Subject: Landing platform for drones on our patrol boats

We run quadcopters from small survey and patrol boats, and lose too many on landing. We need a stabilised launch and recovery platform. It should stand on deck, keep its landing pad level, hold the aircraft once it is down, and release it for the next flight with nobody beside it. We expect to take 40 a year.

The heaviest aircraft is 15 kg and can land at 3 g. The common one is about 6 kg, on skids 0.4 m apart. Landing gear differs between types and may not be modified. The pad must be at least 1 m square, no higher than 850 mm above the deck at rest, and an aircraft that slides must not go overboard. If power fails, it must stay held. The platform should also track the approaching aircraft and report to our flight controller by Ethernet.

We work up to sea state 3, in wind of about 8 m/s. The boats roll and pitch up to 18°, with periods down to 4 s. Everything gets salt spray; electronics need IP66.

We can spare a 2.4 m square of deck, including anything that moves, and we can't drill it. The unit must weigh under 125 kg for the davit and pass a 1.6 m boathouse door. Supply is 24 V DC, 1 kW. The helmsman, 8 m away, needs an emergency stop.

Build cost should stay under 25,000 euros, tooling included. Our builder is a general engineering firm with machining, sheet metal, welding and paint shops, and regular suppliers of castings, mouldings, extrusions, printed parts, rubber, textiles and electronics.

**Design reasoning**

## What the sea and the landing ask

A roll of 18° in 4 s peaks at 18 × 2π / 4 = 28°/s. I design for 20° on each axis, so that the controller has room to slow down.

A 15 kg aircraft landing at 3 g presses with 441 N. Skids 0.4 m apart stay on a 1.1 m pad up to 0.35 m off centre; I take 0.4 m. That gives 177 N m for a moment and 59 N m at rest. Tilted fully on a level quay, the tray and this aircraft together ask an estimated 81 N m with its weight taken at the bed's surface, and about 96 with its centre 0.3 m above that.

## Two axes, crossing at one point

A six-legged motion base would also correct heave and yaw, which nobody asks for, with six actuators instead of two. The cost aim rules it out. Two tilting frames, one on top of the other, would need only two drives, but would stack their height under the pad.

I use a universal joint. Both axes cross 528 mm above the deck in an aluminium cross, 76 mm square, with four stainless journals. A 69 mm post carries the lower yoke, and the upper yoke carries the tray. With both axes at 20°, poles that rise at 19° would clear the deck by only about 110 mm at the lowest corner, and a foot needs 120 mm. They rise at 24°, which lifts their ends by 450 × (sin 24° − sin 19°) = 37 mm at rest and leaves about 145 mm here. An overrun into the corner buffers would leave only about 80 mm, so the poles must rise further. Yellow deck tape, which isn't in the model yet, has to come with the unit, to mark the 2.4 m square and keep people out while the drives run.

## Why the motors don't sit on the pivots

A size 25 strain wave reducer gives 67 N m rated and 157 N m peak. Directly on a pivot it would fail both the 81 and the 177 N m. A larger reducer would cost more and crowd the joint.

Instead, each drive turns a 100 mm crank, and a push rod lifts the tray at 180 mm. At level, where the gain is least, that makes 67 × 1.8 = 120 N m rated and 282 peak. Roll loses about 7% at full pitch: 112 and 262. The 400 W motor's 1.27 N m times 100 covers the reducer's rating. At 3,000 rpm the crank turns at 180°/s, which leaves about 80°/s at the end of travel.

Peak torque puts 157 / (0.1 × cos 38°) = 2.0 kN in a rod at the end of travel. Both rods, the tray and a landing then load one pair of pivot bearings with about 5 kN, or 2.5 kN each. A 6005 bearing has a static rating of about 6 kN. Spring-applied brakes hold the tray without power.

Urethane buffers stop each crank at 39.5°, just past 20° of tilt. Single-axis stops would still let a corner dip too far, so four more buffers on posts meet strikers under the top plate when both axes pass 20°.

## Holding any landing gear

Clamps would have to know the skids, and a hook needs a modified aircraft. I let the aircraft settle into a slack, airtight pillow of loose beads, then draw the air out so that the bed sets round its skids. Skids of 20 mm should sink about 32 mm, so beads and cloth can close over them. A reversible blower sets the bed quickly; a pump then takes it to -0.2 bar. The valves are shut without power, so the aircraft should stay held until someone turns a release valve.

The bed takes 63 litres. Solid plastic granules, near 550 g a litre, would weigh 35 kg and break the mass limit. Expanded polypropylene at 200 g a litre weighs 12.6 kg. Four foam baffles keep it from running to the low side.

## A tray that keeps aircraft aboard but passes the door

Four mitred box tubes, 38.1 × 95.25 × 2 mm, frame a clear 1,100 mm square. Their height is set by the bed. Four ribs and a 1.9 mm floor carry it. Corner poles with three elastic lines widen the catch area to about 1.9 m. Fixed poles would not pass the door, so they fold down on a hinge, and one lock pin holds each in either position.

## Stand, sealing and electronics

The stand is 12.7 mm aluminium plate on rubber feet, with four M12 eyes for lashing and, with the tray off, for lifting, so the deck stays undrilled. The electronics box slides into the stand under the levelling unit, which keeps its weight low. Inside it, a card cage is wired in the open between two panels, then pushed in on channels.

A rubber bellows closes the gap between the round housing and the moving top plate. Gaskets seal the box, and a membrane vent lets it breathe.

## Making 40 a year

At this number, dies for castings or injection mouldings would weigh on every unit. Most plates are laser-cut from 5052 and welded where they needn't come apart. Tubes and bars are sawn from stock. The aluminium parts of the joint and the drives are milled or turned from 6061, because bearings and reducers need true seats. Grips, bumpers, collars and sensor mounts are sintered nylon, which needs no tool. The bellows gets a mould and the pillow simple forming blocks, since both need a continuous folded or shaped wall.

Motors, reducers, rod ends, connectors, converter, pump, blower, lidar and radar are bought.

## Leads across a moving joint

Three tray leads, 5 mm thick, flex in one loop of 70 mm radius at rest, or 14 diameters, between clamped saddles. The pillow's 25 mm hose has its own loop of 100 mm radius. Everything else on the tray lies still. Supply, power, signal, stop, network and service connectors each have their own key, so a plug can't enter a receptacle of another kind. The two Ethernet receptacles on the front share one key.

## Building and servicing it

The stand comes first, then the box. Drives, joint and top plate are assembled, plugged and piped in the open; only then is the bellows drawn down over the plate. The tray is screwed on from below, outside the bellows, so it comes off without breaking that seal. With its ears unscrewed and its rear links unplugged, the box draws out 133 mm before its stop screws catch; with them removed it comes right out.

## Check against the brief

- Pad: met, 1,100 mm square for the 1 m asked. The folds of the slack skin reach about 760 mm above the deck at rest, of 850 allowed.
- Deck space: met. The barrier is 1.89 m wide at rest and sweeps about 2.2 m of the 2.4 m with both axes at 20°. Feet and lashing eyes need no holes in the deck, provided that the boat already has points to lash to, which the buyer has to confirm.
- Door: met, about 1.4 m of 1.6 m with the poles folded.
- Motion: met by calculation, 20° and about 80°/s against 18° and 28°/s. How level the pad stays must be measured.
- Landing at 3 g: to be tested. The drives give at least 262 N m at peak, against 177 for the landing and an estimated 12 for the boat's motion, and the limit that the supply asks for takes speed from them, not torque.
- Holding: to be tested. For the common aircraft on skids I estimate 260 N of hold-down against 12 N needed, wind included. The 15 kg aircraft and other landing gear have still to be worked out. How long the shut bed keeps its vacuum without power must be measured too.
- Release: to be tested. The air valve lets air back into the bed on command, with nobody beside the pad.
- Sliding aircraft: to be tested. Poles and lines stand in its way, but the strength of the elastic cord isn't worked out, and must be for 15 kg.
- Mass: open. The estimate of 113 kg is less than a tenth under 125 kg; weigh the first unit. The davit has to lift it in two parts, and the tray still needs lifting points.
- Supply: 24 V met, 1 kW not shown yet. Without a limit the converter could draw 45 A while the control branch takes 9 A: 54 × 24 = 1.3 kW, briefly. The controller therefore slows the drives, without cutting their torque, so that the converter draws 32 A at most: (32 + 9) × 24 = 984 W, too near the limit to rest on an estimate. A landing's 177 + 12 = 189 N m at 28°/s takes only 92 W an axis before losses. The draw and a landing have to be tested at that limit. Levelling averages about 150 W.
- Emergency stop: met, on a 10 m lead for a helm 8 m away.
- Aircraft tracking: sensors and Ethernet are fitted; accuracy to be tested.
- IP66 and salt: to be tested.
- Cost: not costed. Quotes, tooling included, must be set against the 25,000 euros. Two drives, cut plate, stock sections and printed nylon serve it.

Weak spots: the pillow's hose bends tightly and brushes the bellows at one extreme corner, so it needs a flex trial, and a wear sleeve that the model lacks. The feet stand only 460 mm apart one way, so the unit must be lashed at sea. With the poles folded the drives must stay off, because the caps would meet the deck at 8° on both axes. Nothing enforces that yet, so this need is missed. Before release, a switch must be added at each pole to block them until it is pinned in its working position. Where the switches sit has to be worked out, and so has the way of their lead across the moving joint, where the saddles are full with three leads and must be widened. The model has neither the switches, nor their lead, nor the wider saddles.

design.py (build123d, millimetres) builds the pieces and their assembly, and ends with product, the parts list, where each made piece names the folder of its shop programs. Its other words: bodies: what moves as one, the first standing still; joins: how the copies of a body hold; joints: a tree, each at 0 in the pose drawn; after: joints that move first; holds_by: the pair that keeps a setting, or hand, or load; loose: taken away before the rest moves; stops: copies that meet at the end of a range; loops: pins that close a linkage; couples: gears, screws, belts and cables; cables: drawn only; order: each copy with the way it comes from, and how far; show: about six seconds of the product at work; comes_out: pulls right out; slings: cloth or cord fast to two bodies; in_place: wound, tied or threaded where it sits; carries: the load of its use; yearly: how many are made in a year; spec: the ratings, loads, sizes and flows of such a product; drives: what moves each axis; tools: tool points with their payload; unit: two parts of one bought reducer or screw. Part 1 of 4:

FILE: design.py
"""Stabilised drone launch and recovery platform for boats: stand, electronics box, levelling unit, landing tray and barrier."""

import math
import random
from functools import cache

from build123d import *


# Stock plate and screw threads; all screws go in with thread locker, which also seals the tapped through holes
PLATE, FLOOR_T, GUSSET_T, CHEEK_T, RING_T, DECK_T, SHEET, CASE_T, PAN_T, LABEL_T = 12.7, 9.53, 7.94, 6.35, 4.76, 4.76, 3.04, 2.28, 1.9, 0.76
PITCH = {3: 0.5, 4: 0.7, 5: 0.8, 6: 1, 8: 1.25, 10: 1.5, 12: 1.75}
CLEAR = {3: 3.4, 4: 4.5, 5: 5.5, 6: 6.6, 8: 9}
SINK, LEAD_IN, DOWEL_D, DOWEL_L = {4: 9, 6: 13.5, 8: 18}, 0.5, 6, 16
DOWEL_SEAT, DOWEL_GUIDE = DOWEL_D - 0.03, DOWEL_D + 0.4  # pressed into the plate; the other part can be set before its screws are drawn
EDGE_BREAK = 0.4  # the cut edges of plates that a hand meets are chamfered so far, or tumbled, before the powder coat; they are drawn square
ROOT2 = math.sqrt(2)

# Stand
FOOT_X, FOOT_Y, FOOT_D, FOOT_H, FOOT_THREAD = 358, 230, 58, 16, 10
BASE_X, BASE_Y, EAR_R, TOP_EAR_R = 326, 170, 28, 22
BASE_WINDOW = (520, 270)
LEG_H, LEG_FROM, LEG_TO = 240, 8, 95  # along the diagonal, inward from the foot
LEG_WINDOW_AT, LEG_WINDOW_W, LEG_WINDOW_H = (65, 132), 42, 144
LEG_HOLE_D, LEG_HOLES, LEG_SCREWS = 22, [(29, 38), (29, 211)], (50, 80)
LEG_TIE_HOLE, EAR_HOLES, EAR_HOLE_OFF, STRAP_AT = (29, 124), (60, 76), 18, 38
COLUMN_AT, COLUMN_D = 112, 31.75
BASE_TOP = FOOT_H + PLATE
SIDE_Z = BASE_TOP + LEG_H
SIDE_TOP = SIDE_Z + PLATE
SIDE_IN, SIDE_HORN = 244, 294
BULK_X, BULK_Y, BULK_H = 261, 158, 273
BULK_FACE = BULK_Y + PLATE / 2
BULK_SCREWS, SHOULDER_SCREW, STAND_TAP = (-225, 0, 225), 252.5, 15
BULK_SLOT, BULK_RELIEF, DRAIN_X, DRAIN = (330, 12, 22), (165, 12), 135, (24, 5)
GUIDE_W, GUIDE_H, GUIDE_L, GUIDE_X = 25.4, 41.275, 489, 255
GUIDE_SCREW_X, GUIDE_SCREWS, GUIDE_CBORE, KNOB_D, KNOB_L = 271.5, (-190, 190), (11, 7), 36, 24
GUIDE_HEEL, GUIDE_RELIEF = 4, 1
RUNNER, RUNNER_X, RUNNER_RAMP, RUNNER_CBORE, SLIDE_PLAY = 20, 190, 3, (9.5, 7), 0.5  # the box slides on two runners
EYE_THREAD, EYE_SHANK, EYE_OUT, EYE_IN = 12, 20.5, 54, 30  # DIN 580 M12

# Electronics box
BOX_W, BOX_H, BOX_R, BOX_L, BOX_Z, BOX_PLAY = 472, 198, 30, 420, 171, 2.5
OPENING, FRAME_TAP, GASKET_T, GASKET_GAP, WASHER_T = (419, 151, 10), 8.4, 3, 2.4, {4: 0.8, 5: 1, 8: 1}  # gaskets are squeezed by a fifth
PANEL_IN = BOX_L / 2 + PLATE + GASKET_GAP
REAR_PANEL, REAR_SEAL, REAR_WINDOW, REAR_GASKET_T, REAR_GAP = (416, 147, 8), (386, 146, 12), (346, 110, 12), 4, 3.2
REAR_OUT = BOX_L / 2 - REAR_GAP
REAR_IN = REAR_OUT - CHEEK_T
BAR_PIN, BAR_SHOULDER, BAR_THREAD, BAR_HEAD, HEAD_POCKET = 6, 12, (5, 9.5), (10, 4.5), (13, 7)  # ISO 7379 shoulder screws, whose heads run in pockets of the rear wall
REAR_FLOAT = (BAR_SHOULDER - CHEEK_T) / 2  # the rear panel slides so far either way on them, so each gasket is squeezed by its own screws, whatever length the welded case has
CAGE_END = REAR_IN - REAR_FLOAT
PANEL_SEAL_T, PANEL_SEAL_GAP, SMALL_SEAL_D = 2, 1.6, 30  # under the flanges of the air fittings
MEMBRANE_AT, MEMBRANE_THREAD = (-158, 38), 12  # the box breathes through a membrane, so that cooling draws no water past its seals
REAR_SCREWS = [(58 * i, 64 * s) for s in (-1, 1) for i in range(-3, 4)] + [(183 * s, z) for s in (-1, 1) for z in (-22, 22)]
OUT_STOP_AT, OUT_STOP_FLANGE = 12, (15, 1.5)  # ahead of the box's middle: it draws out 133 mm, and can't tip, until its two stop screws are taken out
PANEL_SCREWS = [(64 * i, 83 * s) for s in (-1, 1) for i in range(-3, 4)] + [(217 * s, 38 * i - 57) for s in (-1, 1) for i in range(4)]
RECESS, RECESS_DEPTH, SPOT_D, SPOT_DEPTH = (372, 136, 16), 7, 70, 1
PANEL_WALL = PLATE - RECESS_DEPTH
SHELL_D, SMALL_SHELL_D, LAMP_D, STOP_D, JAM_NUT = 32, 26, 12, 22, (40, 6)  # jam-nut receptacles, panel lamps, IEC 60947 22 mm button
SHELL_FLAT, SHELL_PLAY = 1.2, 0.2  # a flat on each receptacle's thread lies in a D-shaped hole
KEYINGS = {  # MIL-DTL-38999 series III: degrees from the master key to the four minor keys. Each circuit has its own, so no plug enters another's receptacle
    "N": (80, 142, 196, 293), "A": (135, 170, 200, 310), "B": (49, 169, 200, 244), "C": (66, 140, 200, 257), "D": (62, 145, 180, 280), "E": (79, 153, 197, 272)}
KEYED = {"signal": "N", "inlet": "A", "power": "B", "stop": "C", "network": "D", "service": "E"}
MASTER_KEY, MINOR_KEY, KEY_H, KEY_PLAY = 3.2, 1.6, 1.3, 0.1
NETWORK_AT, REMOTE_AT, SENSOR_AT, POWER_AT = (-132, 23), (-66, -14), (0, 23), (66, -14)
PANEL_LAMPS, LABEL_AT, LABEL = [(126, -19), (161, -19)], (141, 32), (58, 40)
LABEL_SCREWS = [(x, y) for x in (-24.5, 24.5) for y in (-15.5, 15.5)]
LANYARD_SCREWS = [(-157, 5), (-82, -38), (-12, -6), (95, -5)]
CASE_EAR, EAR_SCREW_X, EAR_SCREWS, EAR_Z = (24, 48), 249, (-16, 0, 16), 164
REST_T, REST_LEAD, REST_SCREWS = 12, 3, [(22, -50), (43, -30)]
BAR, BAR_X, BAR_Z, DECK_SCREWS = 12.7, 202, 48, (-170, -45, 45, 170)  # card cage
BARS = [(sx * BAR_X, sz * BAR_Z) for sz in (-1, 1) for sx in (-1, 1)]
DECK_W, UPPER_DECK_L = 416, 128
LOWER_WINDOWS = {(-125, 0): (90, 260), (145, -80): (56, 120), (140, 100): (56, 56), (0, -195): (360, 36), (25, 150): (110, 70)}
UPPER_WINDOWS = {(-115, 0): (110, 70), (65, 0): (130, 70)}
LOWER_Z, UPPER_Z = BOX_Z - BAR_Z - BAR / 2, BOX_Z + BAR_Z - BAR / 2
CHANNEL_H, CHANNEL_W, CHANNEL_T, CHANNEL_MITRE, CHANNEL_PLAY = 25.4, 15.875, 3.2, 20, 0.3  # the cage slides in two channels
CHANNEL_X, CHANNEL_Z = OPENING[0] / 2 + CHANNEL_T, LOWER_Z - DECK_T - CHANNEL_PLAY - CHANNEL_T + CHANNEL_H / 2
CHANNEL_FRONT = BOX_L / 2 + PLATE - 1 - CHANNEL_H / 2 * math.tan(math.radians(CHANNEL_MITRE))
LUG_T, PORT_H = 3, 25  # mounting lugs and air ports of the bought units
UNITS = {  # centre and lug holes of the units that stand on the decks, the floor and the top plate
    "Converter": ((-125, 0), [(x, y) for x in (-45, 45) for y in (-156, 156)]),
    "Vacuum pump": ((145, -75), [(x, y) for x in (-40, 40) for y in (-80, -10)]),
    "Blower": ((140, 100), [(-44, 44), (44, 44), (44, -44)]),
    "Contactor": ((-15, -125), [(0, -34), (0, 34)]),
    "Fuse unit": ((66, -110), [(-24, 0), (24, 0)]),
    "Computer": ((-115, 0), [(x, y) for x in (-71, 71) for y in (-35, 35)]),
    "Pitch driver": ((-160, 35), [(-56, 0), (56, 0)]),
    "Roll driver": ((160, 82), [(-56, 0), (56, 0)]),
    "Brake resistor": ((88, 18), [(-36, 0), (36, 0)]),
    "Base sensor": ((0, 70), [(-30, 0), (30, 0)]),
    "Network switch": ((-15, 113), [(-52, 0), (52, 0)]),
    "Tray sensor": ((100, 70), [(0, -31), (0, 31)]),
}
ON_LOWER_DECK = ("Converter", "Vacuum pump", "Blower", "Contactor", "Fuse unit")
ON_FLOOR = ("Pitch driver", "Roll driver", "Brake resistor", "Base sensor", "Network switch")
MANIFOLD, MANIFOLD_AT, MANIFOLD_SCREWS = (44.45, 175, 44.45), (-25, 12.5), [(-14, -77), (14, -77), (-16.5, 40)]
VALVE_Y, GAUGE_Y, VENT_Y, GALLERY_D, GALLERY_L = (-30, 75), 20, 58, 16, 146
VALVE_THREAD, TAIL_THREAD, GAUGE_THREAD, PORT_TAP = 20, 20, 10, 12.5  # fine threads
AIR_BORE, TAIL_D, BLOWER_PORT, EXHAUST_PORT = 15, 20, -22, (33, 58)
REAR_HOSE_AT, REAR_POWER_AT, REAR_SIGNAL_AT = (MANIFOLD_AT[0], LOWER_Z + PORT_H - BOX_Z), (-120, 10), (20, 24)
STOP_AT, RELEASE_AT, EXHAUST_AT = (75, 24), (-70, 34), (152, 26)
BREATHER_AT = (UNITS["Blower"][0][0] + BLOWER_PORT, REAR_HOSE_AT[1])
STATION, STATION_LEAD, STATION_AT = (72, 72, 62), 20, (STOP_AT[0], 1100)  # the stop button stands outside the barrier, on a 10 m lead that reaches the helm
BOARD, BOARD_T, BOARD_AT, STANDOFF_H = (160, 100), 1.6, (65, 0), 10
BOARD_HOLES = [(x, y) for x in (-75, 75) for y in (-45, 45)]
BOARD_PLUGS = {"contactor": (-60, -42), "vacuum valve": (-38, -42), "supply": (-8, -35), "lamps": (24, -42), "pump": (56, -42), "gauge": (-60, 42),
               "air valve": (-38, 42), "leveller": (-6, 42), "interlock": (12, 42), "stop": (30, 42), "blower": (56, 42), "computer": (-73, 0), "blower way": (73, 12)}
FLAT_PLUGS = {"supply": 10.05, "pump": 4.32, "blower": 4.32}  # from pins to peg; they lie on the board, so that their thick leads pass the case's frame
BOARD_Z = UPPER_Z - DECK_T + STANDOFF_H

# Levelling unit
FLOOR_Z = BASE_TOP + BULK_H
FLOOR_TOP = FLOOR_Z + FLOOR_T
FLOOR_X, FLOOR_Y, FLOOR_NOTCH, FLOOR_LIP = 262, 258, (250, 245), (122, 272)
RING_R, RING_H, FITTING_H = 252, 85, 35
FITTING_Z = FLOOR_TOP + FITTING_H
RING_SEAL_D, RING_SEAL_T, RING_SEAL_GAP, ELBOW_GAP = 42, 4, 2.8, 3.2  # thick enough to close the round wall under a flat flange
SERVICE_AT, RING_LAMPS, RING_LABEL_AT, RING_LABEL_H = -95, (-86, -78.5), -66, 29  # degrees round the housing
RING_SCREWS = [(-90 + s * a, h) for s in (-1, 1) for a, h in ((47, 38), (50, 21))]
RING_LANYARD, RING_HOSE_AT, RING_SIGNAL_AT, RING_POWER_AT = (-101, 12), 70, 90, 110
GUSSET_X, GUSSET_END, GUSSET_H, GUSSET_TOE = 235, 240, 62, 16
GUSSET_START = math.sqrt(RING_R**2 - GUSSET_X**2)
GRIP_AT, GRIP_LEG, GRIP_W, GRIP_H, GRIP_SCREW = (214, 250), 80, 24, 26, 60
DRAIN_THREAD, DRAINS = 12, [(232, 0), (0, 232), (-232, 0), (0, -232)]  # one lies low at any heel, and all four vent the bellows
HUB, HUB_AT, HUB_HOLES = (90, 50), (-5, 165), [(x, y) for x in (-40, 40) for y in (-20, 20)]  # the interface board
HUB_PLUGS = {"link": (9, 19), "interlock": (24, 19), "service": (-26, 19), "lamps": (-10, 19), "pitch driver": (-38, 0), "roll driver": (38, 0),
             "base sensor": (-22, -19), "network": (0, -19), "tray sensor": (20, -19)}
HUB_Z = FLOOR_TOP + STANDOFF_H
POST_D, POST_H, PILOT_D, PILOT_H, POST_PCD = 69, 139, 24, 6, 52
POST_DOWEL, POST_DOWEL_AT, POST_DOWEL_IN = (8, 20), (0, -POST_PCD / 2), 11  # at each end it clocks the post to 0.1 degree, and with the screws bears 600 N m of yaw
POST_DOWEL_SEAT, POST_DOWEL_FIT = POST_DOWEL[0] - 0.03, POST_DOWEL[0] + 0.03  # pressed into the plate, and a reamed slip fit in the post
HEAD_T, HEAD_R, TONGUE = 16, 42, (38, 74)  # its tongue carries the lower saddle of the tray's leads
SADDLE, SADDLE_SCREW, SADDLE_TAP, LEAD_D, LEAD_PITCH, LEAD_SQUEEZE = (36, 14, 7), 14, 6.5, 5, 7, 0.4
LEAD_RUN = (-107, 115)  # under the top plate the network leads run to the left and then forward, clear of both cranks
HEAD_SADDLE = (0, TONGUE[1] - SADDLE[1] / 2, 0)  # x, y, turn
TOP_SADDLES = [(0, 144, 0), (-60, LEAD_RUN[1], 90), (LEAD_RUN[0], 35, 0), (LEAD_RUN[0], -35, 0), (LEAD_RUN[0], -105, 0)]
YOKE_W, YOKE_T, YOKE_H, YOKE_CROWN, YOKE_R, YOKE_IN, YOKE_SCREW = 66, 18, 62, 33, 24, 44, 20
YOKE_MID = YOKE_IN + YOKE_T / 2
HEAD_Z = FLOOR_TOP + POST_H
PIVOT_Z = HEAD_Z + HEAD_T + YOKE_H
TOP_Z = PIVOT_Z + YOKE_H
# The controller slows toward 20 degrees. Each crank meets a buffer face on at 39.5 degrees, which is 20.5 to 20.9 of tilt, where the pivot encoders also cut the torque.
# The buffer gives 700 N a mm: 2.9 mm under the reducer's peak torque, and 6.4 mm for the 14 J of an overrun at full speed, with the rod end still 4 mm over the floor.
TILT, CRANK_STOP, BUFFER_D, BUFFER_H, BUFFER_STUD = 20, 39.5, 25, 25, (8, 10)
STRIKER_TURN, STRIKER_R, STRIKER_W, STRIKER_H, HORN_R, HORN_T = 25, 78, 20, 35, 94, 16
# The cranks' buffers would let a corner dip by 35 degrees, so each corner has a buffer of its own, which it meets with both axes at 20.5. An overrun of both, 28 J, ends 9 mm deep
# in it, at 31 degrees: the pole cap is then 80 mm over the deck, the bellows spans 300 of its 312 mm of wall, and the roll rod leans 12 of the 22 degrees that its ends allow.
CORNER_STOP, STRIKER_AT, STRIKER_BAR, STRIKER_DROP, TILT_POST_AT, TILT_POST_H = 29, 204, 31.75, 14, (152, 134), 136  # the gimbal twists a corner off the diagonal as it dips
CROSS_W, CROSS_T, CROSS_CORNER, SHANK_D, SHANK_L, SHOULDER_D, SHOULDER_L = 76, 36, 16, 20, 18, 30, 7
BEARING_IN, BEARING_OUT, BEARING_W = 25, 47, 12  # 6005-2RS
BEARING_SEAT, BEARING_AT = BEARING_OUT + 0.02, CROSS_W / 2 + SHOULDER_L  # H7: the seat slips over the bearing, with retaining compound
JOURNAL_END = BEARING_AT + BEARING_W + 1
CAP_D, CAP_T, CAP_PCD, CAP_BORE, CAP_HOLE, ENCODER_SCREW = 65, 5, 56, 41, 14, 13
LEVER, CRANK, CRANK_T, CRANK_HUB, CRANK_TIP, DRIVE_H = 180, 100, 12, 32, 15, 90
DRIVE_Z = FLOOR_TOP + DRIVE_H
ROD_L = PIVOT_Z - DRIVE_Z
BALL_D, EYE_W, ROD_THREAD, LINK_AF, LINK_L, LINK_TAP = 24, 11, 12, 19.05, 62, 26
BALL_W, BALL_NECK, ROD_PIN = 36, 13, 10  # a wide-angle rod end above
CRANK_BALL_W, CRANK_NECK, CRANK_PIN, CRANK_BOSS = 26, 15, 12, (20, 7.5)  # and one below, whose necks keep its eye off the boss and the nut
CRANK_RELIEF = (27, 5)  # from so far above its middle the crank's face is set back, where the leaning link passes it
CRANK_SHOULDER, CRANK_THREAD, CLEVIS_THREAD = 45, (10, 16), (8, 13)  # both pins are ISO 7379 shoulder screws, so no thread is bent
CLEVIS_W, CLEVIS_T, CLEVIS_DROP, CLEVIS_THROAT, CLEVIS_SCREW, CLEVIS_GAP = 60, 28, 14, 26, 16, BALL_W + 0.2
RATIO, GEAR_D, GEAR_FLANGE_D, GEAR_PCD, GEAR_PILOT_D = 100, 86, 107, 96, 67  # strain wave unit, size 25
GEAR_FLANGE, GEAR_END, OUTPUT_D, OUTPUT_PCD, OUTPUT_PILOT = (26, 36), 46, 60, 42, 20
BRACKET_R, BRACKET_T, BRACKET_ENDS, BRACKET_FOOT, BRACKET_BLEND = 60, 16, (-86, 109), (50, 16), 10
BRACKET_FROM = GEAR_FLANGE[0] - BRACKET_T
BRACKET_SCREWS, BRACKET_DOWELS = [(x, z) for x in (-77, 100) for z in (9, 41)], [(x, 30) for x in (-28, 28)]
MOTOR_AT, MOTOR_W, MOTOR_PILOT, MOTOR_PCD, MOTOR_SHAFT, MOTOR_FLANGE = 64, 60, 50, 70, 14, 7  # 60 mm servo flange
MOTOR_L, BRAKE_L, ENCODER_L, KEY, KEY_AT = 78, 26, 20, (5, 5, 14), 42
SHAFT_END, SHAFT_SHOULDER, SHOULDER_AT, END_THREAD, END_WASHER = MOTOR_AT - 30, 17, MOTOR_AT - 4, (5, 14), (18, 2)  # DIN 332 centre thread
GENERATOR_HUB, SPACER_D = (32, 52), 19.05
CUFF_H, BELLOWS_T, BELLOWS_R, FOLDS, FOLD, FOLD_R = 21, 2.5, 285, 4, 41, 3
BELLOWS_Z = FLOOR_TOP + RING_H - CUFF_H
BELLOWS_H = 2 * CUFF_H + FOLDS * FOLD + 4
BAND_H, BAND_ARC, BAND_HOLE, BAND_SCREWS = 20, 179.5, 5.5, [18 + 36 * i for i in range(10)]
BAND_LUG, BAND_LUG_L = 12.7, 16  # two screws draw each band's halves together until their lugs meet: 2 kN in the band, 0.4 MPa on the cuff all round
CUFF_R = RING_R - 0.25
BAND_R = CUFF_R + BELLOWS_T - 0.25
BAND_Z = (BELLOWS_Z + BAND_H / 2, BELLOWS_Z + BELLOWS_H - BAND_H / 2)
COLLAR_Z = BELLOWS_Z + BELLOWS_H - CUFF_H
PORT_AT, TOP_SOCKETS, GLAND_HOLE, SOCKET_H = (-75, 75), [(-82, -185), (-55, -212)], 12.4, 18
HOSE_REACH, HOSE_FOOT, HOSE_BEND = 226, (10, 52), 100  # the pillow's hose flexes in one loop to the left of the post: how far out, its foot's y and height, and its radius at rest

# Landing tray
PAD, RAIL_W, RAIL_H, RAIL_WALL, RAIL_R = 1100, 38.1, 95.25, 2, 2
TOP_FACE = TOP_Z + FLOOR_T
RAIL_Z = TOP_FACE + FLOOR_T
RAIL_TOP = RAIL_Z + RAIL_H
RAIL_MID, RAIL_OUT = PAD / 2 + RAIL_W / 2, PAD / 2 + RAIL_W
RIB_W, RIB_H, RIB_WALL, RIB_AT, RIB_SCREWS = 38.1, 31.75, 3, 120, (280, 312)
ARM_W, ARM_ENDS, ARM_SCREWS = 44, (108, 328), (125, 200)  # the tray is screwed on from below, outside the bellows
RIB_FROM = RIB_W / 2 - RIB_AT
PAN_Z = RAIL_Z + RIB_H
FOAM_T, CLOTH_T, HEM, TUB_R = 6, 0.4, 572, 60
LINER_Z = PAN_Z + PAN_T + FOAM_T
BEAD_DEPTH, PORT_D, PORT_BORE, PORT_FLANGE, PORT_L = 54, 25, 19, (50, 3), 68
RELIEF_AT, BAFFLES, BAFFLE_T, BAFFLE_H = (0, 400), (-270, 270), 10, 42
BED_Z = LINER_Z + CLOTH_T + BEAD_DEPTH
WRINKLES, WRINKLE_H, WRINKLE_STEPS, WRINKLE_SEED, GATHER_H = 16, 54, 28, 4, 52
STRIP, STRIP_IN, STRIP_SCREW_AT, STRIP_SCREWS = (1090, 20, SHEET), 553, 561, range(-500, 501, 125)
STRIP_Z = RAIL_TOP + 1.6 * CLOTH_T  # the screws pass through both layers of the hem, and the strip squeezes them by a fifth
RIVET_NUTS, RIVET_HEAD = {4: (6, 11), 5: (7, 13), 8: (11, 17)}, 0.5  # thread: body and length
FORK_GAP = 32
FORK_OUT = FORK_GAP / 2 + CHEEK_T
FORK_FROM = PAD / ROOT2 - FORK_OUT
RAIL_HALF = RAIL_MID - FORK_OUT * ROOT2
BUMPER_FROM, BUMPER_OUT, BUMPER_LIP, BUMPER_WALL, BUMPER_SCREW, BUMPER_R = 500, 603, 7, 4, 515, 4
BUMPER_PLAY = 0.6
SENSOR_X, SENSOR_SCREW = {"Lidar": 0, "Radar": 203}, 33
MOUNT_W, MOUNT_DEEP, MOUNT_WALL, MOUNT_LIP, SHELF_T, CORBEL_L = 61, 48, 4, 7, 8, 14
MOUNT_DRAIN = 6  # lets spray out of the hollow under each sensor
SHELVES = {"Lidar": (79, 80, 50), "Radar": (86, 64, 20)}  # width, height of its top and of the gland over the rail's underside

# Barrier
HINGE_R, HINGE_Z, HINGE_BOSS, LOCK_AT, POLE_PIN, FORK_NOSE = 896, 640, 20, (-36, 43), 6, -14
FORK_HOLE, ROOT_HOLE, LOCK_HOLE, LOCK_GRIP = POLE_PIN + 0.3, POLE_PIN + 0.2, POLE_PIN + 0.5, 50
STOW_AT = (2, 22)  # the same pin goes in here to lock the folded pole, for transport with the drives off
POLE_RISE, POLE_D, POLE_WALL, POLE_FROM, POLE_TO, SPIGOT_L = 24, 31.75, 2, 23, 446, 40
POLE_FOLD, ROOT_T, NECK, HEEL, STOP_L = 90 + POLE_RISE, 31, 16, 45, 50
COLLARS, COLLAR_D, COLLAR_L, EYE_AT, LUG_AT, LUG_W = (34, 226, 436), 46, 20, 27, 24, 16
COLLAR_NUT = (7, 3.2)  # ISO 4032 M4
TIP_D, TIP_L, LINE_D = 44, 24, 3
TOGGLES = (95, 150, 190)  # along each line from its collar
KNOT_D, KNOT, LINE_SAG = 8, (16, 28), 28

# The aircraft that stands on the pad
DRONE_X, SKID_X, SKID_L, SKID_D, ROTOR_X, ROTOR_Y = 14, 201, 420, 20, 341, 330
HIP, STRUT_D = (56, 266), 18
# The beads weigh 2 N a litre. Skids with 74 N a metre would settle 43 mm in them with no drop at all; cloth and floor leave about 32, so their tops lie 12 mm under the bed.
SKID_SINK, SKID_PLAY, SKID_FLAT = 32, 0.1, 75
SKID_Z = BED_Z + CLOTH_T - SKID_SINK

UP, DOWN = (Align.CENTER, Align.CENTER, Align.MIN), (Align.CENTER, Align.CENTER, Align.MAX)
CORNERS = [(1, -1), (1, 1), (-1, 1), (-1, -1)]
QUARTERS = [Rot(0, 0, 90 * k) for k in range(4)]


def polar(r, degrees):
    return r * math.cos(math.radians(degrees)), r * math.sin(math.radians(degrees))


def bolt_circle(pcd, count, start=45):
    return [polar(pcd / 2, start + 360 * k / count) for k in range(count)]


def facing(at, way, x=None):
    """A place whose z points along way."""
    return Plane(at, x_dir=x, z_dir=way).location


def radial(r, degrees, z):
    """A place on a round wall: z points outward, y up."""
    return facing((*polar(r, degrees), z), (*polar(1, degrees), 0), (*polar(1, degrees + 90), 0))


def on_leg(sx, sy, along):
    return sx * (FOOT_X - along / ROOT2), sy * (FOOT_Y - along / ROOT2)


def on_ear(sx, sy, along):
    """Beside a leg, on the side toward the middle of the front or the back."""
    x, y = on_leg(sx, sy, along)
    return x - sx * EAR_HOLE_OFF / ROOT2, y + sy * EAR_HOLE_OFF / ROOT2


def lugs(*names):
    return [(UNITS[n][0][0] + x, UNITS[n][0][1] + y) for n in names for x, y in UNITS[n][1]]


def turned(points, degrees):
    c, s = polar(1, degrees)
    return [(x * c - y * s, x * s + y * c) for x, y in points]


def spun(points, k):
    """Points turned by k quarter turns about z."""
    return turned(points, 90 * k)


def bore(d, depth):
    Cylinder(d / 2, depth, align=DOWN, mode=Mode.SUBTRACT)


def core(d, pitch=None):
    """The tap drill of a thread."""
    return round(d - (pitch or PITCH[d]) + 0.01, 1)


def tap(d, depth, pitch=None):
    """A blind thread, drilled three pitches deeper."""
    bore(d, depth)
    bore(core(d, pitch), depth + 3 * (pitch or PITCH[d]))


def boss(d, low, high, mode=Mode.ADD):
    with Locations((0, 0, low)):
        Cylinder(d / 2, high - low, align=UP, mode=mode)


def block(x, y, z, mode=Mode.ADD):
    """A box between the limits x, y and z."""
    with Locations((sum(x) / 2, sum(y) / 2, sum(z) / 2)):
        Box(abs(x[1] - x[0]), abs(y[1] - y[0]), abs(z[1] - z[0]), mode=mode)


def holes(d, points):
    with Locations(*points):
        Circle(d / 2, mode=Mode.SUBTRACT)


def outline(points, mode=Mode.ADD):
    area = sum(a[0] * b[1] - a[1] * b[0] for a, b in zip(points, [*points[1:], points[0]]))
    Polygon(*(points if area > 0 else points[::-1]), align=None, mode=mode)


def mirrored(half):
    """An outline from its right half."""
    return [*half, *[(-x, y) for x, y in half[::-1] if x]]


def lathe(points):
    """Revolves an outline of (radius, z) about z."""
    with BuildSketch(Plane.XZ) as section:
        outline(points)
    revolve(section.sketch, Axis.Z)


def hexagon(across, low, high):
    with BuildSketch(Plane.XY.offset(low)) as flats:
        RegularPolygon(across / 2, 6, major_radius=False)
    extrude(flats.sketch, high - low)


def rounded_block(w, l, r, low, high, mode=Mode.ADD):
    with BuildSketch(Plane.XY.offset(low)) as plan:
        RectangleRounded(w, l, r)
    extrude(plan.sketch, high - low, mode=mode)


def strut(d, a, b):
    with Locations(facing(a, Vector(b) - Vector(a))):
        Cylinder(d / 2, (Vector(b) - Vector(a)).length, align=UP)


def countersink(size, points, z, way=1):
    with Locations(*[facing((x, y, z), (0, 0, way)) for x, y in points]):
        Cone(0.1, SINK[size] / 2, SINK[size] / 2 - 0.1, align=DOWN, mode=Mode.SUBTRACT)


def d_bore(d, depth, play=SHELL_PLAY):
    """The cut-out of a receptacle, with its flat toward y."""
    with BuildPart() as cut:
        boss(d + 2 * play, -depth, 0)
        block((-d, d), (d / 2 - SHELL_FLAT + SHELL_PLAY, d), (-depth, 0), Mode.SUBTRACT)
    add(cut.part, mode=Mode.SUBTRACT)


def lead_in(d):
    """A chamfer at the mouth of a bore."""
    Cone(d / 2 - LEAD_IN, d / 2 + LEAD_IN, 2 * LEAD_IN, align=DOWN, mode=Mode.SUBTRACT)


def round_corners(sketch, r, where=lambda v: True):
    fillet([v for v in sketch.vertices() if where(v)], r)


# ---------------------------------------------------------------- stand

LEG_TAPS = [on_leg(sx, sy, s) for sx, sy in CORNERS for s in (*LEG_SCREWS, COLUMN_AT)]
BASE_SCREWS = LEG_TAPS + [(x, s * BULK_Y) for s in (-1, 1) for x in BULK_SCREWS]
SIDE_SCREWS = [p for p in LEG_TAPS if p[0] > 0] + [(SHOULDER_SCREW, s * BULK_Y) for s in (-1, 1)]
FEET = [on_leg(sx, sy, 0) for sx, sy in CORNERS]
BOX_CORNER = (BOX_W / 2 - BOX_R, BOX_Z - BOX_H / 2 + BOX_R)
RUNNER_Z, RUNNER_HALF = BOX_Z - BOX_H / 2 - RUNNER, BULK_FACE + REST_T
STRAP_TAP = on_ear(-1, -1, STRAP_AT)


def ears(corners, r, length):
    for sx, sy in corners:
        with Locations(on_leg(sx, sy, length / 2)):
            SlotCenterToCenter(length, 2 * r, rotation=45 * sx * sy)


def make_base_plate():
    with BuildPart() as part:
        with BuildSketch() as plan:
            Rectangle(2 * BASE_X, 2 * BASE_Y)
            ears(CORNERS, EAR_R, COLUMN_AT + EAR_R)
            round_corners(plan, 20, lambda v: abs(v.X) < BASE_X + 1 and abs(v.Y) < BASE_Y + 1)
            RectangleRounded(*BASE_WINDOW, 30, mode=Mode.SUBTRACT)
            holes(FOOT_THREAD, FEET)
            holes(CLEAR[6], BASE_SCREWS)
            holes(CLEAR[5], [on_ear(*corner, along) for corner in CORNERS for along in EAR_HOLES])
            holes(5, [STRAP_TAP])
        extrude(amount=PLATE)
        countersink(6, BASE_SCREWS, 0, -1)
    return part.part


def make_side_plate():
    with BuildPart() as part:
        with BuildSketch() as plan:
            with Locations(((SIDE_IN + BASE_X) / 2, 0)):
                Rectangle(BASE_X - SIDE_IN, 2 * BASE_Y)
            with Locations(((SIDE_IN + SIDE_HORN) / 2, 0)):
                RectangleRounded(SIDE_HORN - SIDE_IN, GUIDE_L, 8)
            ears(CORNERS[:2], TOP_EAR_R, COLUMN_AT)
            round_corners(plan, 8, lambda v: SIDE_HORN - 1 < v.X < BASE_X + 1 and abs(v.Y) < FOOT_Y)
            holes(EYE_THREAD, FEET[:2])
            holes(CLEAR[6], SIDE_SCREWS)
            holes(6, [(GUIDE_SCREW_X, y) for y in GUIDE_SCREWS])
        extrude(amount=PLATE)
        countersink(6, SIDE_SCREWS, PLATE)
    return part.part


def make_leg():
    with BuildPart() as part:
        with BuildSketch():
            outline([(LEG_FROM, 0), (LEG_TO, 0), (LEG_TO, LEG_H), (LEG_FROM, LEG_H)])
            with Locations(LEG_WINDOW_AT):
                SlotOverall(LEG_WINDOW_H, LEG_WINDOW_W, rotation=90, mode=Mode.SUBTRACT)
            holes(LEG_HOLE_D, LEG_HOLES)
            holes(CLEAR[4], [LEG_TIE_HOLE])
        extrude(amount=PLATE)
        with Locations(*[facing((s, y, PLATE / 2), (0, way, 0)) for s in LEG_SCREWS for y, way in ((0, -1), (LEG_H, 1))]):
            tap(6, STAND_TAP)
    return part.part


def make_column():
    with BuildPart() as part:
        boss(COLUMN_D, 0, LEG_H)
        with Locations(facing((0, 0, 0), (0, 0, -1)), Pos(0, 0, LEG_H)):
            tap(6, STAND_TAP)
    return part.part


def make_bulkhead():
    """The portal that the box slides through; y is the height over the base plate."""
    relief, dip = BULK_RELIEF
    with BuildPart() as part:
        with BuildSketch():
            outline(mirrored([(BULK_X, 0), (BULK_X, LEG_H), (SIDE_IN - 0.5, LEG_H), (SIDE_IN - 0.5, BULK_H), (relief + dip, BULK_H), (relief, BULK_H - dip)]))
            with Locations((0, BOX_Z - BASE_TOP)):
                RectangleRounded(BOX_W + 2 * BOX_PLAY, BOX_H + 2 * BOX_PLAY, BOX_R + BOX_PLAY, mode=Mode.SUBTRACT)
            with Locations(*[(s * RUNNER_X, RUNNER_Z - BASE_TOP) for s in (-1, 1)]):
                Rectangle(RUNNER + SLIDE_PLAY, 2 * RUNNER, align=(Align.CENTER, Align.MIN), mode=Mode.SUBTRACT)
            with Locations((0, BULK_SLOT[2])):
                SlotOverall(*BULK_SLOT[:2], mode=Mode.SUBTRACT)
            with Locations((-DRAIN_X, 0), (DRAIN_X, 0)):
                RectangleRounded(DRAIN[0], 2 * DRAIN[1], 3, mode=Mode.SUBTRACT)
            holes(5, [(s * EAR_SCREW_X, EAR_Z + z - BASE_TOP) for s in (-1, 1) for z in EAR_SCREWS])
            holes(5, [(s * (BOX_CORNER[0] + x), BOX_CORNER[1] + z - BASE_TOP) for s in (-1, 1) for x, z in REST_SCREWS])
        extrude(amount=PLATE)
        with Locations(*[facing((x, 0, PLATE / 2), (0, -1, 0)) for x in BULK_SCREWS if x]):
            tap(6, STAND_TAP)
        with Locations(facing((0, 0, PLATE / 2), (0, -1, 0))):
            bore(6, BULK_SLOT[2])
        with Locations(*[facing((s * SHOULDER_SCREW, LEG_H, PLATE / 2), (0, 1, 0)) for s in (-1, 1)]):
            tap(6, STAND_TAP)
        with Locations(*[facing((s * RUNNER_X, RUNNER_Z - BASE_TOP, PLATE / 2), (0, 1, 0)) for s in (-1, 1)]):
            tap(5, STAND_TAP)
    return part.part


def make_box_rest():
    """Guides a corner of the box, with a lead-in on both sides; the origin is the centre of that corner."""
    r = BOX_R + SLIDE_PLAY
    with BuildPart() as part:
        with BuildSketch() as plan:
            outline([(2, -20), (2, -62), (36, -62), (55, -42), (55, -14), (20, -14)])
            round_corners(plan, 4, lambda v: math.hypot(v.X, v.Y) > BOX_R)
            Circle(r, mode=Mode.SUBTRACT)
            holes(CLEAR[5], REST_SCREWS)
        extrude(amount=REST_T)
        with Locations(facing((0, 0, 0), (0, 0, -1)), Pos(0, 0, REST_T)):
            Cone(r - 1, r + REST_LEAD, REST_LEAD + 1, align=DOWN, mode=Mode.SUBTRACT)
    return part.part


def make_runner():
    """Carries the box from one bulkhead to the other, along x; both ends are ramped."""
    with BuildPart() as part:
        with BuildSketch(Plane.XZ):
            outline(mirrored([(RUNNER_HALF, 0), (RUNNER_HALF, RUNNER - RUNNER_RAMP), (RUNNER_HALF - REST_T, RUNNER)]))
        extrude(amount=RUNNER / 2, both=True)
        with Locations(*[(s * BULK_Y, 0, RUNNER) for s in (-1, 1)]):
            bore(CLEAR[5], RUNNER)
            bore(*RUNNER_CBORE)
    return part.part


GUIDE_REBATE = (FLOOR_X + 0.5 - GUIDE_X, FLOOR_TOP - SIDE_TOP)
KNOB_H = FLOOR_Z + FLOOR_T / 2 - SIDE_TOP


def make_guide_rail():
    """A toe clamp: it stands on its heel, and its screws press its lip on the floor of the levelling unit. The origin is its inner lower edge."""
    screw = GUIDE_SCREW_X - GUIDE_X
    with BuildPart() as part:
        block((0, GUIDE_W), (-GUIDE_L / 2, GUIDE_L / 2), (0, GUIDE_H))
        block((0, GUIDE_REBATE[0]), (-GUIDE_L, GUIDE_L), (0, GUIDE_REBATE[1]), Mode.SUBTRACT)
        block((0, GUIDE_W - GUIDE_HEEL), (-GUIDE_L, GUIDE_L), (0, GUIDE_RELIEF), Mode.SUBTRACT)
        with Locations(*[(screw, y, GUIDE_H) for y in GUIDE_SCREWS]):
            bore(CLEAR[6], GUIDE_H)
            bore(*GUIDE_CBORE)
        with Locations(*[facing((screw, s * GUIDE_L / 2, KNOB_H), (0, s, 0)) for s in (-1, 1)]):
            tap(8, 19)
    return part.part


def make_foot():
    with BuildPart() as part:
        lathe([(0, 0), (FOOT_D / 2 - 2, 0), (FOOT_D / 2, 2), (FOOT_D / 2, 6), (FOOT_D / 2 - 9, FOOT_H), (0, FOOT_H)])
        boss(FOOT_THREAD, FOOT_H, FOOT_H + 12)
    return part.part


def make_eye_bolt():
    with BuildPart() as part:
        lathe([(0, -EYE_SHANK), (EYE_THREAD / 2, -EYE_SHANK), (EYE_THREAD / 2, 0), (15, 0), (15, 5), (10, 11), (0, 11)])
        with Locations(facing((0, 0, 28), (0, 1, 0))):
            Torus((EYE_OUT + EYE_IN) / 4, (EYE_OUT - EYE_IN) / 4)
    return part.part


def make_knob():
    with BuildPart() as part:
        lathe([(0, -16), (4, -16), (4, 0), (13, 0), (13, 7), (KNOB_D / 2, 10), (KNOB_D / 2, KNOB_L - 3), (KNOB_D / 2 - 4, KNOB_L), (0, KNOB_L)])
        with Locations(*[(x, y, KNOB_L) for x, y in bolt_circle(KNOB_D + 22, 4)]):
            bore(28, KNOB_L)
    return part.part


# ---------------------------------------------------------------- electronics box


def make_case():
    """One sheet wrapped round four corners and welded along the middle of its underside."""
    with BuildPart() as part:
        with BuildSketch():
            RectangleRounded(BOX_W, BOX_H, BOX_R)
            RectangleRounded(BOX_W - 2 * CASE_T, BOX_H - 2 * CASE_T, BOX_R - CASE_T, mode=Mode.SUBTRACT)
        extrude(amount=BOX_L / 2, both=True)
        with Locations(*[facing((s * BOX_W / 2, 0, OUT_STOP_AT), (s, 0, 0)) for s in (-1, 1)]):
            bore(RIVET_NUTS[8][0], CASE_T)
    return part.part


def make_case_frame():
    """Its threads are blind, so that no screw passes the gasket by; two notches locate the channels."""
    with BuildPart() as part:
        rounded_block(BOX_W, BOX_H, BOX_R, 0, PLATE)
        rounded_block(*OPENING, 0, PLATE, Mode.SUBTRACT)
        with Locations((0, CHANNEL_Z - BOX_Z)):
            block((-CHANNEL_X, CHANNEL_X), (-CHANNEL_H / 2, CHANNEL_H / 2), (0, PLATE), Mode.SUBTRACT)
        with Locations(*[(*at, PLATE) for at in PANEL_SCREWS]):
            tap(4, FRAME_TAP)
    return part.part


def make_rear_wall():
    """The rear panel comes in with the cage, and is drawn against the inside of this wall."""
    with BuildPart() as part:
        with BuildSketch():
            RectangleRounded(BOX_W, BOX_H, BOX_R)
            RectangleRounded(*REAR_WINDOW, mode=Mode.SUBTRACT)
            holes(CLEAR[4], REAR_SCREWS)
        extrude(amount=FLOOR_T)
        with Locations(*[(*at, FLOOR_T) for at in BARS]):
            bore(*HEAD_POCKET)
    return part.part


def channel(side):
    """Runs along y with its back on x = 0, open toward the middle of the box. Its front is mitred: the cage is laid on the lower flange and pushed in."""
    with BuildPart() as part:
        block((0, -side * CHANNEL_W), (-BOX_L, BOX_L / 2), (-CHANNEL_H / 2, CHANNEL_H / 2))
        block((-side * CHANNEL_T, -side * CHANNEL_W), (-BOX_L, BOX_L / 2), (CHANNEL_T - CHANNEL_H / 2, CHANNEL_H / 2 - CHANNEL_T), Mode.SUBTRACT)
        split(bisect_by=Plane((0, -CHANNEL_FRONT, 0), z_dir=(0, *polar(1, -CHANNEL_MITRE))))
    return part.part


def make_left_channel():
    return channel(-1)


def make_right_channel():
    return channel(1)


def make_gasket():
    with BuildPart() as part:
        with BuildSketch():
            RectangleRounded(BOX_W, BOX_H, BOX_R)
            RectangleRounded(*OPENING, mode=Mode.SUBTRACT)
            holes(CLEAR[4], PANEL_SCREWS)
        extrude(amount=GASKET_T)
    return part.part


def make_rear_gasket():
    with BuildPart() as part:
        with BuildSketch():
            RectangleRounded(*REAR_SEAL)
            RectangleRounded(*REAR_WINDOW, mode=Mode.SUBTRACT)
            holes(CLEAR[4], REAR_SCREWS)
        extrude(amount=REAR_GASKET_T)
    return part.part


def make_panel_seal():
    return sleeve(SHELL_D + 0.2, RING_SEAL_D, PANEL_SEAL_T)


def make_small_panel_seal():
    return sleeve(STOP_D + 0.2, SMALL_SEAL_D, PANEL_SEAL_T)


def make_case_ear():
    with BuildPart() as part:
        with BuildSketch() as plan:
            Rectangle(*CASE_EAR, align=(Align.MIN, Align.CENTER))
            round_corners(plan, 4, lambda v: v.X > 1)
            holes(CLEAR[5], [(EAR_SCREW_X - BOX_W / 2, z) for z in EAR_SCREWS])
        extrude(amount=CHEEK_T)
    return part.part


PANEL_SHELLS = {NETWORK_AT: SHELL_D, REMOTE_AT: SMALL_SHELL_D, SENSOR_AT: SHELL_D, POWER_AT: SHELL_D}
PANEL_CBORE, BAR_CBORE = (8, 5.2), (11, 6.2)
LABEL_TAPS = [(LABEL_AT[0] + x, LABEL_AT[1] + y) for x, y in LABEL_SCREWS]


def make_front_panel():
    with BuildPart() as part:
        rounded_block(BOX_W, BOX_H, BOX_R, 0, PLATE)
        rounded_block(*RECESS, PANEL_WALL, PLATE, Mode.SUBTRACT)
        for at, d in PANEL_SHELLS.items():
            with Locations((*at, PANEL_WALL)):
                bore(SPOT_D, SPOT_DEPTH)
                d_bore(d, PANEL_WALL)
        for points, d in ((PANEL_LAMPS, LAMP_D), (LANYARD_SCREWS + LABEL_TAPS, 3)):
            with Locations(*[(*p, PANEL_WALL) for p in points]):
                bore(d, PANEL_WALL)
        for points, d, seat in ((PANEL_SCREWS, CLEAR[4], PANEL_CBORE), (BARS, CLEAR[5], BAR_CBORE)):
            with Locations(*[(*p, PLATE) for p in points]):
                bore(d, PLATE)
                bore(*seat)
    return part.part


def make_rear_panel():
    # Ends the cage, and carries the links to the levelling unit and to the stop button, the release valve, both air ports and the vent
    edge, middle = CHANNEL_X - CHANNEL_W - 1, CHANNEL_Z - BOX_Z
    with BuildPart() as part:
        with BuildSketch():
            RectangleRounded(*REAR_PANEL)
            for low, high in ((-BOX_H, middle - CHANNEL_H / 2 + CHANNEL_T + 1), (middle + CHANNEL_H / 2 - CHANNEL_T - 1, middle + CHANNEL_H / 2 + 3)):
                for s in (-1, 1):
                    outline([(s * edge, low), (s * BOX_W, low), (s * BOX_W, high), (s * edge, high)], Mode.SUBTRACT)
            holes(4, REAR_SCREWS)
            holes(CLEAR[BAR_PIN], BARS)
            holes(MEMBRANE_THREAD, [MEMBRANE_AT])
            holes(SHELL_D + 2 * SHELL_PLAY, [REAR_HOSE_AT, BREATHER_AT])
            holes(STOP_D + 2 * SHELL_PLAY, [EXHAUST_AT, RELEASE_AT])
        extrude(amount=CHEEK_T)
        with Locations(*[(*at, CHEEK_T) for at in (REAR_POWER_AT, REAR_SIGNAL_AT, STOP_AT)]):
            d_bore(SHELL_D, CHEEK_T)
    return part.part


def make_data_plate():
    with BuildPart() as part:
        with BuildSketch():
            RectangleRounded(*LABEL, 2)
            holes(CLEAR[3], LABEL_SCREWS)
        extrude(amount=LABEL_T)
    return part.part


def make_cage_bar():
    with BuildPart() as part:
        block((-BAR / 2, BAR / 2), (-PANEL_IN, CAGE_END), (-BAR / 2, BAR / 2))
        with Locations(*[(0, y, BAR / 2) for y in DECK_SCREWS]):
            bore(4, BAR)
        with Locations(facing((0, -PANEL_IN, 0), (0, -1, 0)), facing((0, CAGE_END, 0), (0, 1, 0))):
            tap(5, 16)
    return part.part


LOWER_SINKS, UPPER_SINKS = ([(s * BAR_X, y) for s in (-1, 1) for y in ys] for ys in (DECK_SCREWS, DECK_SCREWS[1:3]))
MANIFOLD_TAPS = [(MANIFOLD_AT[0] + x, MANIFOLD_AT[1] + y) for x, y in MANIFOLD_SCREWS]
STANDOFFS = [(BOARD_AT[0] + x, BOARD_AT[1] + y) for x, y in BOARD_HOLES]


def windows(sizes):
    for at, size in sizes.items():
        with Locations(at):
            RectangleRounded(*size, 10, mode=Mode.SUBTRACT)


def make_lower_deck():
    """Its edges are the cage's skids, from one panel to the other."""
    front = 5 - PANEL_IN
    with BuildPart() as part:
        with BuildSketch():
            with Locations((0, (front + CAGE_END) / 2)):
                RectangleRounded(DECK_W, CAGE_END - front, 6)
            holes(CLEAR[4], LOWER_SINKS)
            holes(4, MANIFOLD_TAPS + lugs(*ON_LOWER_DECK))
            windows(LOWER_WINDOWS)
        extrude(amount=DECK_T)
        countersink(4, LOWER_SINKS, 0, -1)
    return part.part


def make_upper_deck():
    with BuildPart() as part:
        with BuildSketch():
            RectangleRounded(DECK_W, UPPER_DECK_L, 6)
            holes(CLEAR[4], UPPER_SINKS)
            holes(4, lugs("Computer"))
            holes(4.2, STANDOFFS)
            windows(UPPER_WINDOWS)
        extrude(amount=DECK_T)
        countersink(4, UPPER_SINKS, 0, -1)
    return part.part


def make_manifold():
    """One gallery joins the vacuum valve, the air valve, the release valve and the pressure sensor to the pillow's hose."""
    w, l, h = MANIFOLD
    with BuildPart() as part:
        Box(w, l, h, align=UP)
        with Locations(facing((0, l / 2, PORT_H), (0, 1, 0))):
            bore(GALLERY_D, GALLERY_L)
            tap(TAIL_THREAD, PORT_TAP, 1.5)
        with Locations(*[facing((w / 2, y - MANIFOLD_AT[1], PORT_H), (1, 0, 0)) for y in VALVE_Y]):
            bore(VALVE_THREAD, PORT_TAP)
            bore(VALVE_THREAD - 1.5, w / 2)
        with Locations(*[(0, y - MANIFOLD_AT[1], h) for y in (GAUGE_Y, VENT_Y)]):
            bore(GAUGE_THREAD, PORT_TAP)
            bore(GAUGE_THREAD - 1, h - PORT_H)
        with Locations(*[(x, y, h) for x, y in MANIFOLD_SCREWS]):
            bore(CLEAR[4], h)
    return part.part


def bare_board(size, screws, pegs=()):
    with BuildPart() as part:
        with BuildSketch():
            Rectangle(*size)
            holes(3.2, screws)
            if pegs:
                holes(3, pegs)
        extrude(amount=BOARD_T)
    return part.part


def make_control_board():
    return bare_board(BOARD, BOARD_HOLES, [(x, y + math.copysign(FLAT_PLUGS[name], y)) for name, (x, y) in BOARD_PLUGS.items() if name in FLAT_PLUGS])


def lug_plate(name, w, l):
    """The foot of a bought unit."""
    rounded_block(w, l, 4, 0, LUG_T)
    with Locations(*[(x, y, LUG_T) for x, y in UNITS[name][1]]):
        bore(CLEAR[4], LUG_T)


def fins(count, pitch, length, top, depth):
    with Locations(*[(pitch * (k - (count - 1) / 2), 0, top) for k in range(count)]):
        Box(pitch / 2, length, depth, align=DOWN, mode=Mode.SUBTRACT)

def make_converter():
    with BuildPart() as part:
        lug_plate("Converter", 127, 326)
        Box(127, 295, 41, align=UP)
        fins(9, 12, 180, 41, 2)
    return part.part


def make_vacuum_pump():
    port = VALVE_Y[0] - UNITS["Vacuum pump"][0][1]
    with BuildPart() as part:
        lug_plate("Vacuum pump", 92, 176)
        strut(64, (0, -85, 34), (0, 10, 34))
        block((-40, 40), (10, 80), (0, 66))
        with Locations((0, port, 0)):
            boss(66, 66, 80)
        strut(TAIL_D, (-40, port, PORT_H), (-58, port, PORT_H))
        strut(13, (EXHAUST_PORT[0], 80, EXHAUST_PORT[1]), (EXHAUST_PORT[0], 98, EXHAUST_PORT[1]))
    return part.part


def make_blower():
    port = VALVE_Y[1] - UNITS["Blower"][0][1]
    with BuildPart() as part:
        lug_plate("Blower", 98, 98)
        lathe([(0, 0), (40, 0), (46, 10), (46, 36), (36, 44), (23, 44), (23, 72), (0, 72)])
        strut(TAIL_D, (0, port, PORT_H), (-53, port, PORT_H))
        strut(TAIL_D, (BLOWER_PORT, 0, PORT_H), (BLOWER_PORT, 55, PORT_H))
    return part.part


def make_contactor():
    with BuildPart() as part:
        lug_plate("Contactor", 30, 80)
        boss(52, 0, 48)
        with Locations((-13, 0), (13, 0)):
            boss(12, 48, 54)
    return part.part


def make_fuse_unit():
    with BuildPart() as part:
        lug_plate("Fuse unit", 58, 30)
        rounded_block(36, 70, 3, 0, 48)
    return part.part


def make_computer():
    with BuildPart() as part:
        lug_plate("Computer", 152, 90)
        rounded_block(130, 100, 4, 0, 30)
        fins(15, 8, 100, 30, 6)
    return part.part


def make_valve():
    """Screws into the manifold along z; y is up."""
    with BuildPart() as part:
        boss(VALVE_THREAD, -10, 0)
        hexagon(27, 0, 8)
        block((-17, 17), (-17, 17), (8, 44))
        strut(32, (0, 17, 26), (0, 52, 26))
        boss(TAIL_D, 44, 60)
        boss(AIR_BORE, -10, 60, Mode.SUBTRACT)
    return part.part


def make_hose_tail():
    with BuildPart() as part:
        boss(TAIL_THREAD, -10, 0)
        hexagon(24, 0, 8)
        boss(TAIL_D, 8, 33)
        boss(AIR_BORE, -10, 33, Mode.SUBTRACT)
    return part.part


BULKHEAD_TAIL = [(8, -33), (TAIL_D / 2, -33), (TAIL_D / 2, -15), (SHELL_D / 2, -15), (SHELL_D / 2, 0)]  # the inner end of the air fittings


def make_water_trap():
    """Stands outside the box, with its drain screw downward."""
    with BuildPart() as part:
        lathe([*BULKHEAD_TAIL, (21, 0), (21, 54), (TAIL_D / 2, 60), (TAIL_D / 2, 80), (8, 80)])
        strut(9, (0, -15, 36), (0, -24, 36))
    return part.part


def make_pressure_sensor():
    with BuildPart() as part:
        boss(GAUGE_THREAD, -8, 0)
        hexagon(17, 0, 7)
        boss(16, 7, 20)
    return part.part


def make_vent_elbow():
    """A swivel elbow whose hose leaves along y."""
    with BuildPart() as part:
        boss(GAUGE_THREAD, -8, 0)
        hexagon(13, 0, 5)
        boss(11, 5, 18)
        strut(11, (0, 0, 12), (0, 18, 12))
        boss(5, -8, 14, Mode.SUBTRACT)
        with Locations(facing((0, 18, 12), (0, 1, 0))):
            bore(4, 18)
    return part.part


def make_release_valve():
    with BuildPart() as part:
        lathe([(0, -40), (6, -40), (6, -32), (10, -32), (10, -15), (STOP_D / 2, -15), (STOP_D / 2, 0), (15, 0), (15, 10), (0, 10)])
        block((-4, 4), (-13, 13), (10, 26))
    return part.part


def make_silencer():
    """Lets the pump's exhaust out of the box, downward."""
    with BuildPart() as part:
        lathe([(4.5, -33), (6.5, -33), (6.5, -15), (STOP_D / 2, -15), (STOP_D / 2, 0), (15, 0), (15, 34), (12, 37), (0, 37), (0, 32), (4.5, 32)])
        block((-4, 4), (-15, 0), (16, 30), Mode.SUBTRACT)
    return part.part


def make_membrane_vent():
    """It seals on the panel by an O-ring in its flange."""
    with BuildPart() as part:
        boss(MEMBRANE_THREAD, -10, 0)
        hexagon(16, 0, 4)
        lathe([(0, 4), (7.5, 4), (7.5, 7), (6, 8.5), (0, 8.5)])
        boss(6, -10, 4, Mode.SUBTRACT)
    return part.part


def keys(d, keying, low, high, play=0, mode=Mode.ADD):
    """The five keys of a plug, or their ways in a receptacle; the master key lies toward y."""
    for angle, width in ((0, MASTER_KEY), *[(a, MINOR_KEY) for a in KEYINGS[keying]]):
        with Locations(Rot(0, 0, angle)):
            block((play - width / 2, width / 2 - play), (d / 2 - 2, d / 2 - 1 + KEY_H - play), (low, high), mode)


def receptacle(d, keying):
    """A round jam-nut receptacle, with an O-ring in its flange; the panel's face is z = 0."""
    with BuildPart() as part:
        lathe([(0, -26), (d / 2 - 4, -26), (d / 2 - 4, -15), (d / 2, -15), (d / 2, 0), (d / 2 + 7, 0), (d / 2 + 7, 3), (d / 2 + 3, 3), (d / 2 + 3, 20), (d / 2 - 1, 20), (d / 2 - 1, 10), (0, 10)])
        block((-d, d), (d / 2 - SHELL_FLAT, d), (-15, 0), Mode.SUBTRACT)
        keys(d, keying, 10, 20, mode=Mode.SUBTRACT)
    return part.part


def coupling_nut(d):
    lathe([(d / 2 + 3, 6), (d / 2 + 8, 6), (d / 2 + 8, 24), (d / 2 + 6, 27), (0, 27), (0, 20), (d / 2 + 3, 20)])
    with Locations(*[(x, y, 27) for x, y in bolt_circle(d + 19, 12)]):
        bore(6, 16)


def dust_cap(d):
    with BuildPart() as part:
        coupling_nut(d)
        lathe([(0, 27), (d / 4 + 2, 27), (d / 4 + 2, 28), (3.5, 28), (3.5, 31), (0, 32)])
    return part.part


def cable_plug(keying):
    barrel = SHELL_D / 2 - 1 - KEY_PLAY
    with BuildPart() as part:
        coupling_nut(SHELL_D)
        boss(2 * barrel, 11, 20)
        keys(SHELL_D, keying, 11, 20, KEY_PLAY)
        lathe([(0, 27), (14, 27), (14, 42), (7, 52), (0, 52)])
    return part.part


def make_hose_union():
    with BuildPart() as part:
        lathe([*BULKHEAD_TAIL, (21, 0), (21, 5), (TAIL_D / 2, 5), (TAIL_D / 2, 25), (8, 25)])
    return part.part


def make_breather():
    """The blower breathes through it by a hose of its own, at 7 m/s in the slot under the hood."""
    with BuildPart() as part:
        lathe([*BULKHEAD_TAIL, (22, 0), (22, 40), (18, 44), (0, 44), (0, 39), (19, 39), (19, 6), (8, 6)])
        block((-14, 14), (-22, 0), (13, 38), Mode.SUBTRACT)
    return part.part


def make_lamp():
    with BuildPart() as part:
        lathe([(0, -20), (4.5, -20), (4.5, -8), (LAMP_D / 2, -8), (LAMP_D / 2, 0), (7.5, 0), (7.5, 2), (5.5, 3), (4, 5.5), (0, 6.5)])
    return part.part


def make_stop_button():
    with BuildPart() as part:
        lathe([(0, -40), (10, -40), (10, -15), (STOP_D / 2, -15), (STOP_D / 2, 0), (15, 0), (15, 8), (9, 8), (9, 18), (20, 18), (20, 24), (12, 29), (0, 30)])
    return part.part


def make_stop_box():
    w, l, h = STATION
    with BuildPart() as part:
        rounded_block(w, l, 8, 0, h)
        fillet(part.faces().sort_by(Axis.Z)[-1].edges(), 3)
        with Locations(facing((0, -l / 2, STATION_LEAD), (0, -1, 0))):
            bore(16, 10)
        with Locations((0, 0, h)):
            bore(STOP_D, 42)
    return part.part


def make_station_gland():
    with BuildPart() as part:
        hexagon(20, 0, 4)
        lathe([(3, -8), (8, -8), (8, 6), (10, 6), (10, 16), (7, 20), (3, 20)])
        boss(6, -8, 20, Mode.SUBTRACT)
    return part.part


# ---------------------------------------------------------------- levelling unit

DRIVE_TURNS = (2, 3)  # quarter turns of the pitch and the roll drive
OUTPUT_AT = CRANK_BALL_W / 2 + CRANK_BOSS[1] + CRANK_T
POST_SCREWS = bolt_circle(POST_PCD, 4)
TILT_POSTS = [(sx * TILT_POST_AT[0], sy * TILT_POST_AT[1]) for sx, sy in CORNERS]
YOKE_SCREWS = [(s * YOKE_MID, t * YOKE_SCREW) for s in (-1, 1) for t in (-1, 1)]
YOKE_DOWELS = [(s * YOKE_MID, 0) for s in (-1, 1)]
CLEVIS_SCREWS = [(x + s * CLEVIS_SCREW, y) for k in DRIVE_TURNS for x, y in spun([(0, LEVER)], k) for s in (-1, 1)]
TOP_SCREWS, TOP_DOWELS = spun(YOKE_SCREWS, 1) + CLEVIS_SCREWS, spun(YOKE_DOWELS, 1) + [p for k in DRIVE_TURNS for p in spun([(0, LEVER)], k)]
ARM_TAPS = [p for k in range(4) for p in spun([(RIB_AT, y) for y in ARM_SCREWS], k)]
PILLARS = [(HUB_AT[0] + x, HUB_AT[1] + y) for x, y in HUB_HOLES]
TRAY_SCREWS = [p for k in range(4) for p in spun([(RIB_AT, y) for y in RIB_SCREWS], k)]
GRIP_SCREWS = [(sx * (GRIP_AT[0] - a), sy * (GRIP_AT[1] - b)) for sx, sy in CORNERS for a, b in ((GRIP_SCREW, 0), (0, GRIP_SCREW))]


def under_drives(points):
    return [p for k in DRIVE_TURNS for p in spun([(OUTPUT_AT + BRACKET_FROM + z, LEVER - CRANK + x) for x, z in points], k)]


def saddle_screws(*saddles):
    return [(x + a, y + b) for x, y, turn in saddles for a, b in turned([(-SADDLE_SCREW, 0), (SADDLE_SCREW, 0)], turn)]
